We build small CNC routers, and one moving axis needs a drive that turns the motor's rotation into straight travel. We want a ball screw with a flanged nut, ready to fit between our bearing supports.

1. Volume: 20,000 a year.
2. Shaft ends, fixed by our bed: 500 mm overall, with 435 mm between the bearing shoulders. The drive end has 15 mm for a 10 mm clamping coupling, then 39 mm for a BK12 support (12 mm bearings, M12 x 1 lock nut). The far end has 11 mm for a BF12 support (6000 bearing, 10 mm circlip).
3. Carriage bracket: DIN 69051 form B, with a 28 mm bore and six M5 screws on a 38 mm circle, at 0 and 45 degrees each way on both sides. The flange is 48 mm across and 40 mm over its flats. The nut may be 55 mm long overall.
4. Stroke: at least 340 mm.
5. Cutting thrust: 2 kN either way, for at least 200 km of travel.
6. Shock: 10 kN along the axis from a jammed cutter, without lasting damage.
7. Motor: 3,000 rpm at most. Rapid travel must reach 13 m/min, and 2 kN of thrust may take no more than 2.0 N m.
8. Accuracy: axial play of 0.05 mm at most, and travel error of 0.05 mm at most in 300 mm.
9. Mass: no more than 0.9 kg complete, because it rides on the gantry.
10. Surroundings: wood dust and aluminium chips. Grease must stay in, and be topped up with the nut in place.

**Design reasoning**

**Lead and shaft size**

The motor settles the lead. 13 m/min at 3,000 rpm needs at least 4.3 mm a turn, so a 4 mm lead is too slow. At an assumed efficiency of 90%, a 6 mm lead would take 2,000 x 0.006 / (2π x 0.9) = 2.1 N m at 2 kN, which is over the limit. A 5 mm lead gives 15 m/min and 1.77 N m. I make it single start and right-handed.

The shaft has to stay above the 12 mm journal even at the bottom of its groove, so that the groove can run out at the shoulder without cutting the bearing seat. With a 3.175 mm ball, a 16 mm shaft has a root of 12.96 mm. A 15 mm shaft would have 11.96 mm, which is too small. A 20 mm shaft fails on mass: counted only to its 17 mm root, the track weighs 227 mm² x 435 mm x 7.85e-6 = 0.78 kg, and the ends and nut take it past 0.9 kg.

The next larger ball I consider, 3.969 mm, needs a groove about 4.9 mm wide with the same crest rounding, which leaves almost no crest in a 5 mm lead. The 3.175 mm ball leaves a flat crest about 1 mm wide.

At 16 mm the shaft is stiff enough. Taken as pinned at both ends, with its root section over 435 mm, it buckles at π² x 206,000 x 1,385 / 435² = about 15 kN, above the 10 kN shock. Pinned over 450 mm, with 1.3 kg/m, it whirls at about 6,900 rpm, over twice the motor's top speed.

**Bringing the balls back inside a 28 mm barrel**

The balls must return from the end of their loaded path to its start. One way is a hole along the nut wall with a cap at each end. The nut's groove reaches a radius of 9.72 mm and the barrel ends at 14 mm, so the wall is 4.28 mm. A 3.35 mm hole leaves 0.93 mm to share between its two sides, which is too thin to harden.

I use deflectors instead. Each sits in a slot through the wall, lifts the ball over the shaft's crest and sets it back one lead, so each circuit is one closed turn. The lift is 1.7 mm, which puts the ball's underside at a radius of 8.21 mm, 0.21 mm above the crest. The channel is 3.35 mm wide, 1.055 ball diameters. A circuit is about 53.8 mm long and takes 16 balls; 17 would need 54.0 mm.

About 12 balls in each circuit carry load. Four circuits give an estimated static rating of 12.25 kN. Three would give three quarters of that, 9.2 kN, and miss the 10 kN shock.

Deflectors in one line would have to stand 10 mm apart, since each slot covers 9.25 mm of length and the groove repeats every 5 mm. That makes the nut 58 mm long with its seals. Turning each deflector 90 degrees from the last brings the step down to 6.25 mm. The nut is then 45 mm long, 47 mm over the seals, and the unloaded arcs are spread round the shaft.

**Play without a second nut**

Two nuts preloaded against each other would remove the play, but two of these are 94 mm long. The brief allows 0.05 mm, so one nut will do. Both grooves are gothic arches of 1.7 mm radius, which a ball touches at 45 degrees on either flank. The nominal play is 0.02 mm. Balls are bought in sorts 0.002 mm apart, and one sort changes the play by 0.002 x 2√2 = 0.006 mm, so each nut can be set at assembly.

**Steels and how the pieces are made**

The shaft is 100Cr6. Its track is induction hardened, and its ends stay soft for the thread and the journals. At 20,000 a year groove rolling would be the quick route, but it needs dies that this shop doesn't have. The groove is chased on a lathe, then the journals are ground. Undercuts at both shoulders let the wheel run out, and centre holes carry the shaft between operations.

The nut is 20MnCr5, turned, milled, drilled and case hardened. Its groove is chased in phase with the deflector slots. A relief 1.2 mm wide beside the flange gives the wheel room when the barrel and seat are ground.

The four deflectors make 80,000 pieces a year, each with an S-shaped channel. That suits metal injection moulding, in 17-4PH stainless steel. They go in from the bore. Two round lugs on each seat in unused groove and take the balls' outward push, while epoxy fixes the deflector and seals its slot.

**Dust out, grease in**

A wiper closes each end of the nut. It is moulded in TPU, with a 0.6 mm lip that has the shaft's own section, 0.1 mm tight all round. A plain round lip would leave the groove open. The lip only fits in one phase with the groove, so a cone-point screw holds each wiper from turning. Grease enters through an M6 port in the flange, between two bolt holes, and reaches the bore behind the wiper.

**Bought parts and assembly**

I buy 64 chrome steel balls, two M2.5 x 3 cone-point screws and one M6 x 6 plug.

1. Bond the deflectors into their slots from inside, held square by an expanding mandrel.
2. Gauge nut and shaft, and choose the ball sort.
3. Grease the groove and lay in 16 balls a circuit, with a loading tube behind them.
4. Fit the wipers.
5. Slip the tube over the shaft's short end and screw the shaft through, with the flange toward the drive end.
6. Run in the cone-point screws, grease, and plug the port.

**Check against the brief**

- Volume: the processes suit 20,000 a year, except the chased groove, which is slow. Rolling dies are the first thing to add.
- Shaft ends: met, with 500 mm overall, 435 mm between shoulders and the journals as asked.
- Bracket: met, with a 28 mm barrel, a 48 mm flange with 40 mm flats and six 5.5 mm holes on 38 mm. Length over the wipers is 47 mm.
- Stroke: met, 435 - 47 = 388 mm.
- Life at 2 kN: to be tested. The estimated dynamic rating of 7.6 kN gives (7.6 / 2)³ = 55 million turns, or 274 km.
- Shock of 10 kN: to be tested. The nut barrel sees about 34 MPa at its slots, and the core of the lock nut thread 10,000 / 91 = 110 MPa. The tightest place is the fixed bearing's shoulder. After the chamfer, the groove's run-out and the bearing's corner radius it keeps about 33 mm², so it sees about 300 MPa. The support bearings need their own check.
- Speed: 15 m/min at 3,000 rpm by the lead; heating to be tested.
- Torque: about 1.8 N m before wiper drag; to be tested, since the efficiency is assumed.
- Play: 0.02 mm nominal, to be gauged on every nut.
- Travel error: to be tested. Chasing, hardening and straightening all act on the lead.
- Mass: met, 0.81 kg.
- Dust and grease: the port allows topping up in place; sealing is to be tested.

Three weak spots remain. Chasing leaves ridges of about 0.015 mm on the flanks, and the ratings hold only once these are lapped off. The nut's lap must reach the flanks as well as the bore, or the balls will bind. And the screw has no end stops and does not lock itself: the machine needs limit switches, because a nut run off the track spills its balls, and the motor or a brake must hold the load.

design.py (build123d, millimetres) builds the pieces and their assembly, and ends with product, the parts list, where each made piece names the folder of its shop programs. Its other words: bodies: what moves as one, the first standing still; joins: how the copies of a body hold; joints: a tree, each at 0 in the pose drawn; holds_by: the pair that keeps a setting, or hand, or load; order: each copy with the way it comes from, and how far; show: about six seconds of the product at work; stands: false if it is held, hung or bolted down; mounted: what a wall, door or bench holds; comes_out: pulls right out; spins: how it spins; part_of: the larger machine; yearly: how many are made in a year; spec: the ratings, loads, sizes and flows of such a product; lead: screwed in along its way.

FILE: design.py
"""End-machined ball screw 16 x 5 x 500 with a flanged nut of four ball circuits."""
from functools import cache
from math import acos, asin, cos, degrees, hypot, pi, radians, sin, tan

from build123d import *


# Ball track: single start, right hand, a gothic arch with rounded crests in shaft and nut
SHAFT_D, LEAD = 16, 5
BALL_D, PITCH_D, BORE_D = 3.175, 16.2, 17  # ball, circle of the balls' centres and the nut's bore
ARCH_R, CONTACT, AXIAL_PLAY = 1.7, 45, 0.02  # the contact angle holds with the play taken up
SHAFT_SIDE, NUT_SIDE = -1, 1
CREST_R = {SHAFT_SIDE: 0.7, NUT_SIDE: 0.2}
RUN_OUT = 0.02  # of the crest's rounding, beyond the land
PITCH_R = PITCH_D / 2
LAND_GAP = {SHAFT_SIDE: PITCH_R - SHAFT_D / 2, NUT_SIDE: BORE_D / 2 - PITCH_R}
ARCH_SHIFT_R = (ARCH_R - BALL_D / 2) * cos(radians(CONTACT))
ARCH_SHIFT_Z = (ARCH_R - BALL_D / 2) * sin(radians(CONTACT)) - AXIAL_PLAY / 4
SKEW = hypot(1, LEAD / (pi * PITCH_D))  # the arch lies square to the helix, so it is wider along the axis
APEX_ANGLE = degrees(asin(ARCH_SHIFT_Z / ARCH_R))
CREST_ANGLE = {side: degrees(acos((ARCH_SHIFT_R + LAND_GAP[side] - RUN_OUT + r) / (ARCH_R + r)))  # where the arch ends
               for side, r in CREST_R.items()}
STATIC_RATING, RATED_TORQUE = 12250, 6.7  # N, and N m at the dynamic rating of 7,600 N

# Screw shaft, along z from the drive end
LENGTH = 500
STUB_D, STUB_L = 10, 15  # for a clamping coupling
FIXED_D, FIXED_L = 12, 39  # BK12 support, 7001 bearing pair
LOCK_PITCH, LOCK_L = 1, 14  # M12 x 1 for the lock nut
FLOAT_D, FLOAT_L = 10, 11  # BF12 support, 6000 bearing
CLIP_D, CLIP_W, CLIP_AT = 9.6, 1.15, 8  # DIN 471 circlip 10
CHAMFER = 0.5
UNDERCUT_L, UNDERCUT_DEPTH, UNDERCUT_R, UNDERCUT_ANGLE = 2, 0.2, 0.4, 15  # DIN 509 E at both bearing shoulders
UNDERCUT_FLAT = UNDERCUT_L - UNDERCUT_DEPTH / tan(radians(UNDERCUT_ANGLE))
CENTRE_D, CENTRE_ANGLE, PILOT_D, PILOT_L = 3.35, 60, 1.6, 4  # DIN 332 A centre holes
CENTRE_L = CENTRE_D / 2 / tan(radians(CENTRE_ANGLE / 2))
TRACK_FROM, TRACK_TO = STUB_L + FIXED_L, LENGTH - FLOAT_L

# Nut, along z from the flange's outer face: ball nut 16, DIN 69051 form B
NUT_AT, NUT_L = 250, 45
BARREL_D, BARREL_CHAMFER = 28, 1
FLANGE_D, FLANGE_T, FLATS = 48, 10, 40
RELIEF_D, RELIEF_W = 27.4, 1.2
EDGE_BREAK = 0.3  # at holes and recesses
BOLT_D, BOLT_CIRCLE = 5.5, 38  # for M5 screws
BOLT_ANGLES = [middle + step for middle in (90, 270) for step in (-45, 0, 45)]
RECESS_D, RECESS_L = 21, 4  # for the wipers
PORT_D, PORT_L, PORT_CORE_D, PORT_CORE_L = 6, 8, 5, 10  # M6 grease port
PORT_ANGLE, PORT_AT, PASSAGE_D = 292.5, 5.5, 2
PLUG_L, PLUG_SUNK = 6, 0.5
SET_D, SET_PITCH, SET_L, SET_TIP_D = 2.5, 0.45, 3, 0.6  # M2.5 cone-point wiper screws
SET_AT, SET_ANGLE, SET_CLEAR_D = 2.5, 180, 3  # the flange's screw lies under a counterbore

# Ball circuits
CIRCUITS = 4
BALLS = 16  # in each circuit
SLOT_L, SLOT_W, SLOT_SLANT, FIRST_SLOT = 13, 5.5, 60, 16.75
SLOTS = [(360 / CIRCUITS * k, FIRST_SLOT + LEAD * k * (1 + 1 / CIRCUITS)) for k in range(CIRCUITS)]  # angle, z
GROOVE_AT = (FIRST_SLOT - LEAD / 2) % LEAD  # where the nut's groove crosses +x

# Deflector, about the nut's axis with its back toward +x
BACK_AT = 12.4
DIMPLE_D, DIMPLE_L = 1.4, 0.3
FACE_R, FOOT_AT, DRAFT = 8.3, 7, 0.5  # the face toward the shaft, and the flat that blunts its four horns
BOND_GAP = 0.05  # for epoxy, all round in the slot
CHANNEL_D, CHANNEL_LIFT, CHANNEL_ANGLE = 3.35, 1.7, 36
SKIRT_L, SKIRT_FLARE = 2.5, 0.1  # drafted sides under the channel and the lugs
LUG_R, LUG_ANGLE = BALL_D / 2, 14

# Wiper, along z outward from the nut's end face
RIM_D, RIM_T = 26, 1
NOTCHES, NOTCH_W, NOTCH_DEPTH = 4, 3, 2
SPIGOT_L, WIPER_BORE_D = RECESS_L - 0.2, 17.5
LIP_T, LIP_SQUEEZE = 0.6, 0.1  # the lip has the shaft's own form, and is stretched over it
SOCKET_DEPTH = 0.6  # for the set screw's point
LIP_AT = RIM_T - LIP_T / 2  # where the groove crosses +x
FLANGE_PHASE, BARREL_PHASE = [(z - GROOVE_AT) % LEAD / LEAD * 360 for z in (-LIP_AT, NUT_L + LIP_AT)]
SOCKET_ANGLE = FLANGE_PHASE - SET_ANGLE
SET_SCREWS = [(SET_ANGLE, SET_AT), (BARREL_PHASE + SOCKET_ANGLE, NUT_L - SET_AT)]  # angle, z: each holds its wiper in phase


def radial(angle, z, radius):
    """A plane that faces outward at that angle, with its x along the axis."""
    out = Vector(cos(radians(angle)), sin(radians(angle)))
    return Plane(out * radius + (0, 0, z), x_dir=(0, 0, 1), z_dir=out)


def on_helix(angle, z, radius=PITCH_R):
    """A point of the helix that crosses +x at z."""
    return radial(angle, z + LEAD * angle / 360, radius).origin


def ball_path(angle):
    """A ball's centre: in the deflector, about angle 0, it rises over the crest and steps back one lead."""
    s = max(-1, min(1, angle / CHANNEL_ANGLE))
    return on_helix(angle, -LEAD / 2 * sin(s * pi / 2), PITCH_R + CHANNEL_LIFT * (1 - s * s) ** 1.5)


def flank(side, angle, radius=ARCH_R):
    """(r, z) on the arch's upper flank, at an angle from the groove's bottom."""
    return PITCH_R + side * (radius * cos(radians(angle)) - ARCH_SHIFT_R), (radius * sin(radians(angle)) - ARCH_SHIFT_Z) * SKEW


def crest(side, angle):
    """(r, z) on the rounding above that flank, at an angle from the land."""
    r, z = flank(side, CREST_ANGLE[side], ARCH_R + CREST_R[side])
    return r - side * CREST_R[side] * cos(radians(angle)), z - CREST_R[side] * sin(radians(angle)) * SKEW


def groove_turn(side, inset=0):
    """One turn of the ball groove, moved toward the axis by inset."""
    shoulder, edge = flank(side, CREST_ANGLE[side]), crest(side, 0)
    with BuildPart() as turn:
        with BuildSketch(Plane.XZ.shift_origin((-inset, 0, 0))):
            with BuildLine():
                ThreePointArc(flank(side, APEX_ANGLE), flank(side, CONTACT), shoulder)
                ThreePointArc(shoulder, crest(side, CONTACT), edge)
                Polyline(edge, (PITCH_R, edge[1]), (PITCH_R, 0))
                mirror(about=Plane.XZ)
            make_face()
        sweep(path=Helix(LEAD, LEAD, PITCH_R, mode=Mode.PRIVATE), is_frenet=True)
    return turn.part


def make_screw_shaft():
    turn = groove_turn(SHAFT_SIDE)
    steps = [(STUB_D, 0, STUB_L), (FIXED_D, STUB_L, TRACK_FROM), (SHAFT_D, TRACK_FROM, TRACK_TO), (FLOAT_D, TRACK_TO, LENGTH)]
    corners = [(STUB_D / 2, 0), (SHAFT_D / 2, TRACK_FROM), (SHAFT_D / 2, TRACK_TO), (FLOAT_D / 2, LENGTH)]
    with BuildPart() as shaft:
        with BuildSketch(Plane.XZ) as outline:
            for d, start, end in steps:
                with Locations((0, start)):
                    Rectangle(d / 2, end - start, align=Align.MIN)
            chamfer([v for v in outline.vertices() if (round(v.X), round(v.Y)) in corners], CHAMFER)
            Polygon((STUB_D / 2, STUB_L), (FIXED_D / 2, STUB_L), (FIXED_D / 2, STUB_L + LOCK_PITCH), align=None, mode=Mode.SUBTRACT)
            for r, z, way in ((FIXED_D / 2, TRACK_FROM, -1), (FLOAT_D / 2, TRACK_TO, 1)):
                root = r - UNDERCUT_DEPTH
                Polygon((r, z), (root, z), (root, z + way * UNDERCUT_FLAT), (r, z + way * UNDERCUT_L), align=None, mode=Mode.SUBTRACT)
                fillet(outline.vertices().sort_by_distance((root, z))[0], UNDERCUT_R)
            with Locations((CLIP_D / 2, TRACK_TO + CLIP_AT)):
                Rectangle(FLOAT_D, CLIP_W, align=Align.MIN, mode=Mode.SUBTRACT)
        revolve(axis=Axis.Z)
        with Locations(Rot(X=180), Pos(0, 0, LENGTH)):
            CounterSinkHole(PILOT_D / 2, CENTRE_D / 2, PILOT_L, CENTRE_ANGLE)
        starts = [(0, 0, (NUT_AT + GROOVE_AT) % LEAD + LEAD * k) for k in range(TRACK_FROM // LEAD - 2, LENGTH // LEAD - 1)]
        for every_other in (starts[0::2], starts[1::2]):
            with Locations(every_other):
                add(turn, mode=Mode.SUBTRACT)
    return shaft.part


def make_nut():
    turn = groove_turn(NUT_SIDE)
    with BuildPart() as nut:
        with BuildSketch(Plane.XZ) as outline:
            Rectangle(FLANGE_D / 2, FLANGE_T, align=Align.MIN)
            Rectangle(BARREL_D / 2, NUT_L, align=Align.MIN)
            chamfer(outline.vertices().group_by(Axis.X)[-1], CHAMFER)
            chamfer(outline.vertices().group_by(Axis.Y)[-1].sort_by(Axis.X)[-1], BARREL_CHAMFER)
            with Locations((RELIEF_D / 2, FLANGE_T)):
                Rectangle(BARREL_D, RELIEF_W, align=Align.MIN, mode=Mode.SUBTRACT)
            Rectangle(BORE_D / 2, NUT_L, align=Align.MIN, mode=Mode.SUBTRACT)
            with Locations((0, 0), (0, NUT_L - RECESS_L)):
                Rectangle(RECESS_D / 2, RECESS_L, align=Align.MIN, mode=Mode.SUBTRACT)
            chamfer([outline.vertices().group_by(Axis.Y)[end].sort_by(Axis.X)[0] for end in (0, -1)], EDGE_BREAK)
        revolve(axis=Axis.Z)
        with Locations([(0, 0, GROOVE_AT + LEAD * k) for k in range(-1, NUT_L // LEAD)]):
            add(turn, mode=Mode.SUBTRACT)
        Box(FLATS, 2 * FLANGE_D, 3 * NUT_L, mode=Mode.INTERSECT)
        with Locations([Rot(Z=angle) * Pos(BOLT_CIRCLE / 2, 0) * Rot(X=180) for angle in BOLT_ANGLES]):
            CounterSinkHole(BOLT_D / 2, BOLT_D / 2 + EDGE_BREAK, FLANGE_T, 90)
        with BuildSketch(*[radial(angle, z, 0) for angle, z in SLOTS]):
            SlotOverall(SLOT_L, SLOT_W, rotation=SLOT_SLANT)
        extrude(amount=BARREL_D, mode=Mode.SUBTRACT)
        with Locations(radial(PORT_ANGLE, PORT_AT, FLANGE_D / 2)):
            CounterBoreHole(PORT_CORE_D / 2, PORT_D / 2, PORT_L, PORT_CORE_L)
            Hole(PASSAGE_D / 2, FLANGE_D / 2)
        with Locations([radial(angle, z, FLATS / 2) for angle, z in SET_SCREWS]):
            CounterBoreHole(SET_D / 2, SET_CLEAR_D / 2, (FLATS - BARREL_D) / 2, FLATS / 2)
    return nut.part


@cache
def channel():
    """The S-shaped return channel: an arch over the ball's path, open toward the shaft."""
    r = CHANNEL_D / 2
    with BuildPart() as way:
        for angle in [CHANNEL_ANGLE * k / 8 for k in range(-12, 13)]:
            along = ball_path(angle + 1) - ball_path(angle - 1)
            with BuildSketch(Plane(ball_path(angle), x_dir=along.cross(Vector(1, 0, 0)), z_dir=along)):
                with BuildLine():
                    ThreePointArc((-r, 0), (0, -r), (r, 0))
                    Polyline((r, 0), (r + SKIRT_FLARE, SKIRT_L), (-r - SKIRT_FLARE, SKIRT_L), (-r, 0))
                make_face()
        loft()
    return way.part


@cache
def deflector_body():
    """The drafted plug, with two lugs that seat like balls in the unused turns of the nut's groove."""
    with BuildPart() as body:
        with BuildSketch(radial(0, 0, FOOT_AT)):
            SlotOverall(SLOT_L - 2 * BOND_GAP, SLOT_W - 2 * BOND_GAP, rotation=SLOT_SLANT)
        extrude(amount=BACK_AT - FOOT_AT, taper=DRAFT)
        for seat in (on_helix(LUG_ANGLE, LEAD / 2), on_helix(-LUG_ANGLE, -LEAD / 2)):
            with BuildSketch(Plane(seat)):
                with BuildLine():
                    RadiusArc((LUG_R, 0), (0, LUG_R), -LUG_R)
                    Polyline((0, LUG_R), (-SKIRT_L, LUG_R + SKIRT_FLARE), (-SKIRT_L, 0), (LUG_R, 0))
                make_face()
            revolve(axis=Axis(seat, (1, 0, 0)))
        with Locations(radial(0, 0, BACK_AT)):
            Hole(DIMPLE_D / 2, DIMPLE_L)
    return body.part


def make_deflector():
    body, way = deflector_body(), channel()
    with BuildPart() as deflector:
        add(body)
        Cylinder(FACE_R, 2 * SLOT_L, rotation=(0, 0, 180), mode=Mode.SUBTRACT)
        add(way, mode=Mode.SUBTRACT)
    return deflector.part


def make_wiper():
    """A ring that fills the nut's recess, with a thin lip that scrapes crest, flanks and root all round."""
    turn, lip_r, lip_z = groove_turn(SHAFT_SIDE, LIP_SQUEEZE), SHAFT_D / 2 - LIP_SQUEEZE, RIM_T - LIP_T
    with BuildPart() as wiper:
        add(Pos(0, 0, LIP_AT - LEAD / 2) * Rot(Z=180) * turn)
        split(bisect_by=Plane.XY.offset(RIM_T), keep=Keep.BOTTOM)
        split(bisect_by=Plane.XY.offset(lip_z), keep=Keep.TOP)
        with BuildSketch(Plane.XZ) as outline:
            Polygon((WIPER_BORE_D / 2, -SPIGOT_L), (RECESS_D / 2, -SPIGOT_L), (RECESS_D / 2, 0), (RIM_D / 2, 0), (RIM_D / 2, RIM_T),
                    (lip_r, RIM_T), (lip_r, lip_z), (WIPER_BORE_D / 2, lip_z), align=None)
            fillet(outline.vertices().group_by(Axis.X)[1] + outline.vertices().group_by(Axis.X)[2], EDGE_BREAK)
        revolve(axis=Axis.Z)
        with BuildSketch():
            with PolarLocations(RIM_D / 2, NOTCHES, start_angle=-BARREL_PHASE):
                RectangleRounded(2 * NOTCH_DEPTH, NOTCH_W, RIM_T / 2)
        extrude(amount=RIM_T, mode=Mode.SUBTRACT)
        with Locations(radial(SOCKET_ANGLE, -SET_AT, RECESS_D / 2 - SOCKET_DEPTH)):
            Cone(SET_TIP_D / 2, SET_D / 2, (SET_D - SET_TIP_D) / 2, align=(Align.CENTER, Align.CENTER, Align.MIN), mode=Mode.SUBTRACT)
    return wiper.part


def make_ball():
    with BuildPart() as ball:
        Sphere(BALL_D / 2)
    return ball.part


def make_set_screw(d, length, tip_d):
    """From its top face toward -z."""
    with BuildPart() as screw:
        Cylinder(d / 2, length, align=(Align.CENTER, Align.CENTER, Align.MAX))
        chamfer(screw.edges().sort_by(Axis.Z)[0], (d - tip_d) / 2)
        with BuildSketch():
            RegularPolygon(d / 4, 6, major_radius=False)
        extrude(amount=-min(d / 2, 0.4 * length), mode=Mode.SUBTRACT)
    return screw.part


def ball_centres():
    """One circuit's balls, evenly spaced along their closed path; those in the deflector come first."""
    path = Spline([ball_path(angle - CHANNEL_ANGLE) for angle in range(0, 361, 3)])
    return sorted((path @ (k / BALLS) for k in range(BALLS)), key=lambda at: -round(hypot(at.X, at.Y), 1))


ON_SHAFT = Plane((-LENGTH / 2, 0, FLATS / 2), x_dir=(0, 0, 1), z_dir=(1, 0, 0)).location
ON_NUT = ON_SHAFT * Pos(0, 0, NUT_AT)
CIRCUIT_PLACES = [ON_NUT * Pos(0, 0, z) * Rot(Z=angle) for angle, z in SLOTS]
BALL_PLACES = [place * Pos(centre) for place in CIRCUIT_PLACES for centre in ball_centres()]
FLANGE_WIPER = ON_NUT * Rot(Z=FLANGE_PHASE) * Rot(X=180)
BARREL_WIPER = ON_NUT * Pos(0, 0, NUT_L) * Rot(Z=BARREL_PHASE)
SET_PLACES = [ON_NUT * radial(angle, z, RECESS_D / 2 - SOCKET_DEPTH + SET_L).location for angle, z in SET_SCREWS]
PLUG = ON_NUT * radial(PORT_ANGLE, PORT_AT, FLANGE_D / 2 - PLUG_SUNK).location

if __name__ == "__main__":
    deflector, wiper, ball, set_screw = make_deflector(), make_wiper(), make_ball(), make_set_screw(SET_D, SET_L, SET_TIP_D)
    assembly = Compound(children=[
        ON_SHAFT * make_screw_shaft(),  # Screw shaft-1
        ON_NUT * make_nut(),  # Nut-1
        *[place * deflector for place in CIRCUIT_PLACES],  # Deflector
        *[place * ball for place in BALL_PLACES],  # Ball
        FLANGE_WIPER * wiper,  # Wiper-1
        BARREL_WIPER * wiper,  # Wiper-2
        *[place * set_screw for place in SET_PLACES],  # Set screw
        PLUG * make_set_screw(PORT_D, PLUG_L, 0.8 * PORT_D),  # Port plug-1
    ])

DEFLECTOR_COPIES = {f"Deflector-{k}": place for k, place in enumerate(CIRCUIT_PLACES, 1)}
BALL_COPIES = {f"Ball-{k}": place.position for k, place in enumerate(BALL_PLACES, 1)}
SCREW_COPIES = {"Set screw-1": SET_PLACES[0], "Set screw-2": SET_PLACES[1], "Port plug-1": PLUG}
TRAVEL = (TRACK_FROM + RIM_T - NUT_AT, TRACK_TO - RIM_T - NUT_L - NUT_AT)  # until a wiper reaches the end of the track
ON_AXIS, ALONG, OUT_OF_BORE = list(ON_NUT.position), [1, 0, 0], [NUT_L, 0, 0]

product = {
    "name": "End-machined ball screw 16 x 5 x 500 with flanged nut",
    "yearly": 20000,
    "part_of": "CNC linear axis",
    "stands": False,
    "mounted": ["Screw shaft-1"],  # it turns in the machine's two bearing supports, and the nut is bolted to the carriage
    "pieces": {
        "Screw shaft": {"folder": "screw_shaft", "material": "bearing steel 100Cr6", "finish": "polished steel"},
        "Nut": {"folder": "nut", "material": "case-hardening steel 20MnCr5", "finish": "steel"},
        "Deflector": {"folder": "deflector", "material": "stainless steel 17-4PH", "finish": "stainless steel"},
        "Wiper": {"folder": "wiper", "material": "TPU", "finish": "black plastic"},
        "Ball": {"bought": f"BALL {BALL_D}"},  # chrome steel, in sorts 0.002 apart; each nut gets the sort that gives AXIAL_PLAY
        "Set screw": {"bought": f"ISO4027 M{SET_D}x{SET_L} cone-point set screw with locking patch", "material": "steel", "finish": "blackened steel",
                      "threads": [{"male": True, "d": SET_D, "pitch": SET_PITCH, "from": [0, 0, 0], "to": [0, 0, -SET_L]}]},
        "Port plug": {"bought": f"ISO4026 M{PORT_D}x{PLUG_L} with locking and sealing coat"},
    },
    "bodies": {"screw": ["Screw shaft-1"], "nut": ["Nut-1", *DEFLECTOR_COPIES, *BALL_COPIES, "Wiper-1", "Wiper-2", *SCREW_COPIES]},
    # Oil-proof epoxy fills the gap round each deflector and seals its slot; the lugs take the balls' outward push.
    "joins": [[name, "Nut-1", "glue"] for name in DEFLECTOR_COPIES],
    # The nut has no stops: the machine's limit switches end its travel, and it comes off only onto a loading tube.
    # The screw does not lock itself: a load drives it back unless the machine's motor or brake holds it
    "joints": [{"name": "travel", "type": "screw", "on": "screw", "moves": "nut", "at": ON_AXIS, "axis": ALONG, "pitch": LEAD,
                "range": [end / LEAD * 360 for end in TRAVEL], "comes_out": True, "holds_by": "load"}],
    "spins": {"axis": ALONG, "at": ON_AXIS},
    # The deflectors go in through the bore; an expanding mandrel holds them square on their lugs until the epoxy has set.
    # Grease and a loading tube keep the balls in until the shaft is screwed in. Mandrel and tube are tools and are not drawn
    "order": [
        {"put": ["Nut-1"]},
        *[{"put": [name], "path": [list(Plane(place).x_dir * -PITCH_R), OUT_OF_BORE]} for name, place in DEFLECTOR_COPIES.items()],
        *[{"put": [name], "path": [[0, -at.Y, FLATS / 2 - at.Z], OUT_OF_BORE]} for name, at in BALL_COPIES.items()],
        {"put": ["Wiper-1"], "from": [-1, 0, 0], "travel": 10},
        {"put": ["Wiper-2"], "from": ALONG, "travel": 10},
        {"put": ["Screw shaft-1"], "from": [-1, 0, 0], "travel": LENGTH - NUT_AT + 10, "lead": LEAD, "at": ON_AXIS},
        *[{"put": [name], "from": list(Plane(place).z_dir), "travel": 15} for name, place in SCREW_COPIES.items()],
    ],
    "show": [{"move": {"spin": -turns * 360, "travel": turns * 360}, "seconds": seconds} for turns, seconds in ((20, 1.5), (-20, 3), (0, 1.5))],
    "spec": {
        "size": [LENGTH, FLANGE_D, FLATS],
        "grams": 810,
        "mates": [["Nut-1", "ball nut 16"], ["Screw shaft-1", "screw end 12"], ["Screw shaft-1", "shaft seat 6000"], ["Screw shaft-1", "M12x1"]],
        "loads": [{"on": "Nut-1", "newtons": STATIC_RATING, "way": ALONG, "at": ON_AXIS}, {"joint": "travel", "newton_metres": RATED_TORQUE}],
    },
}
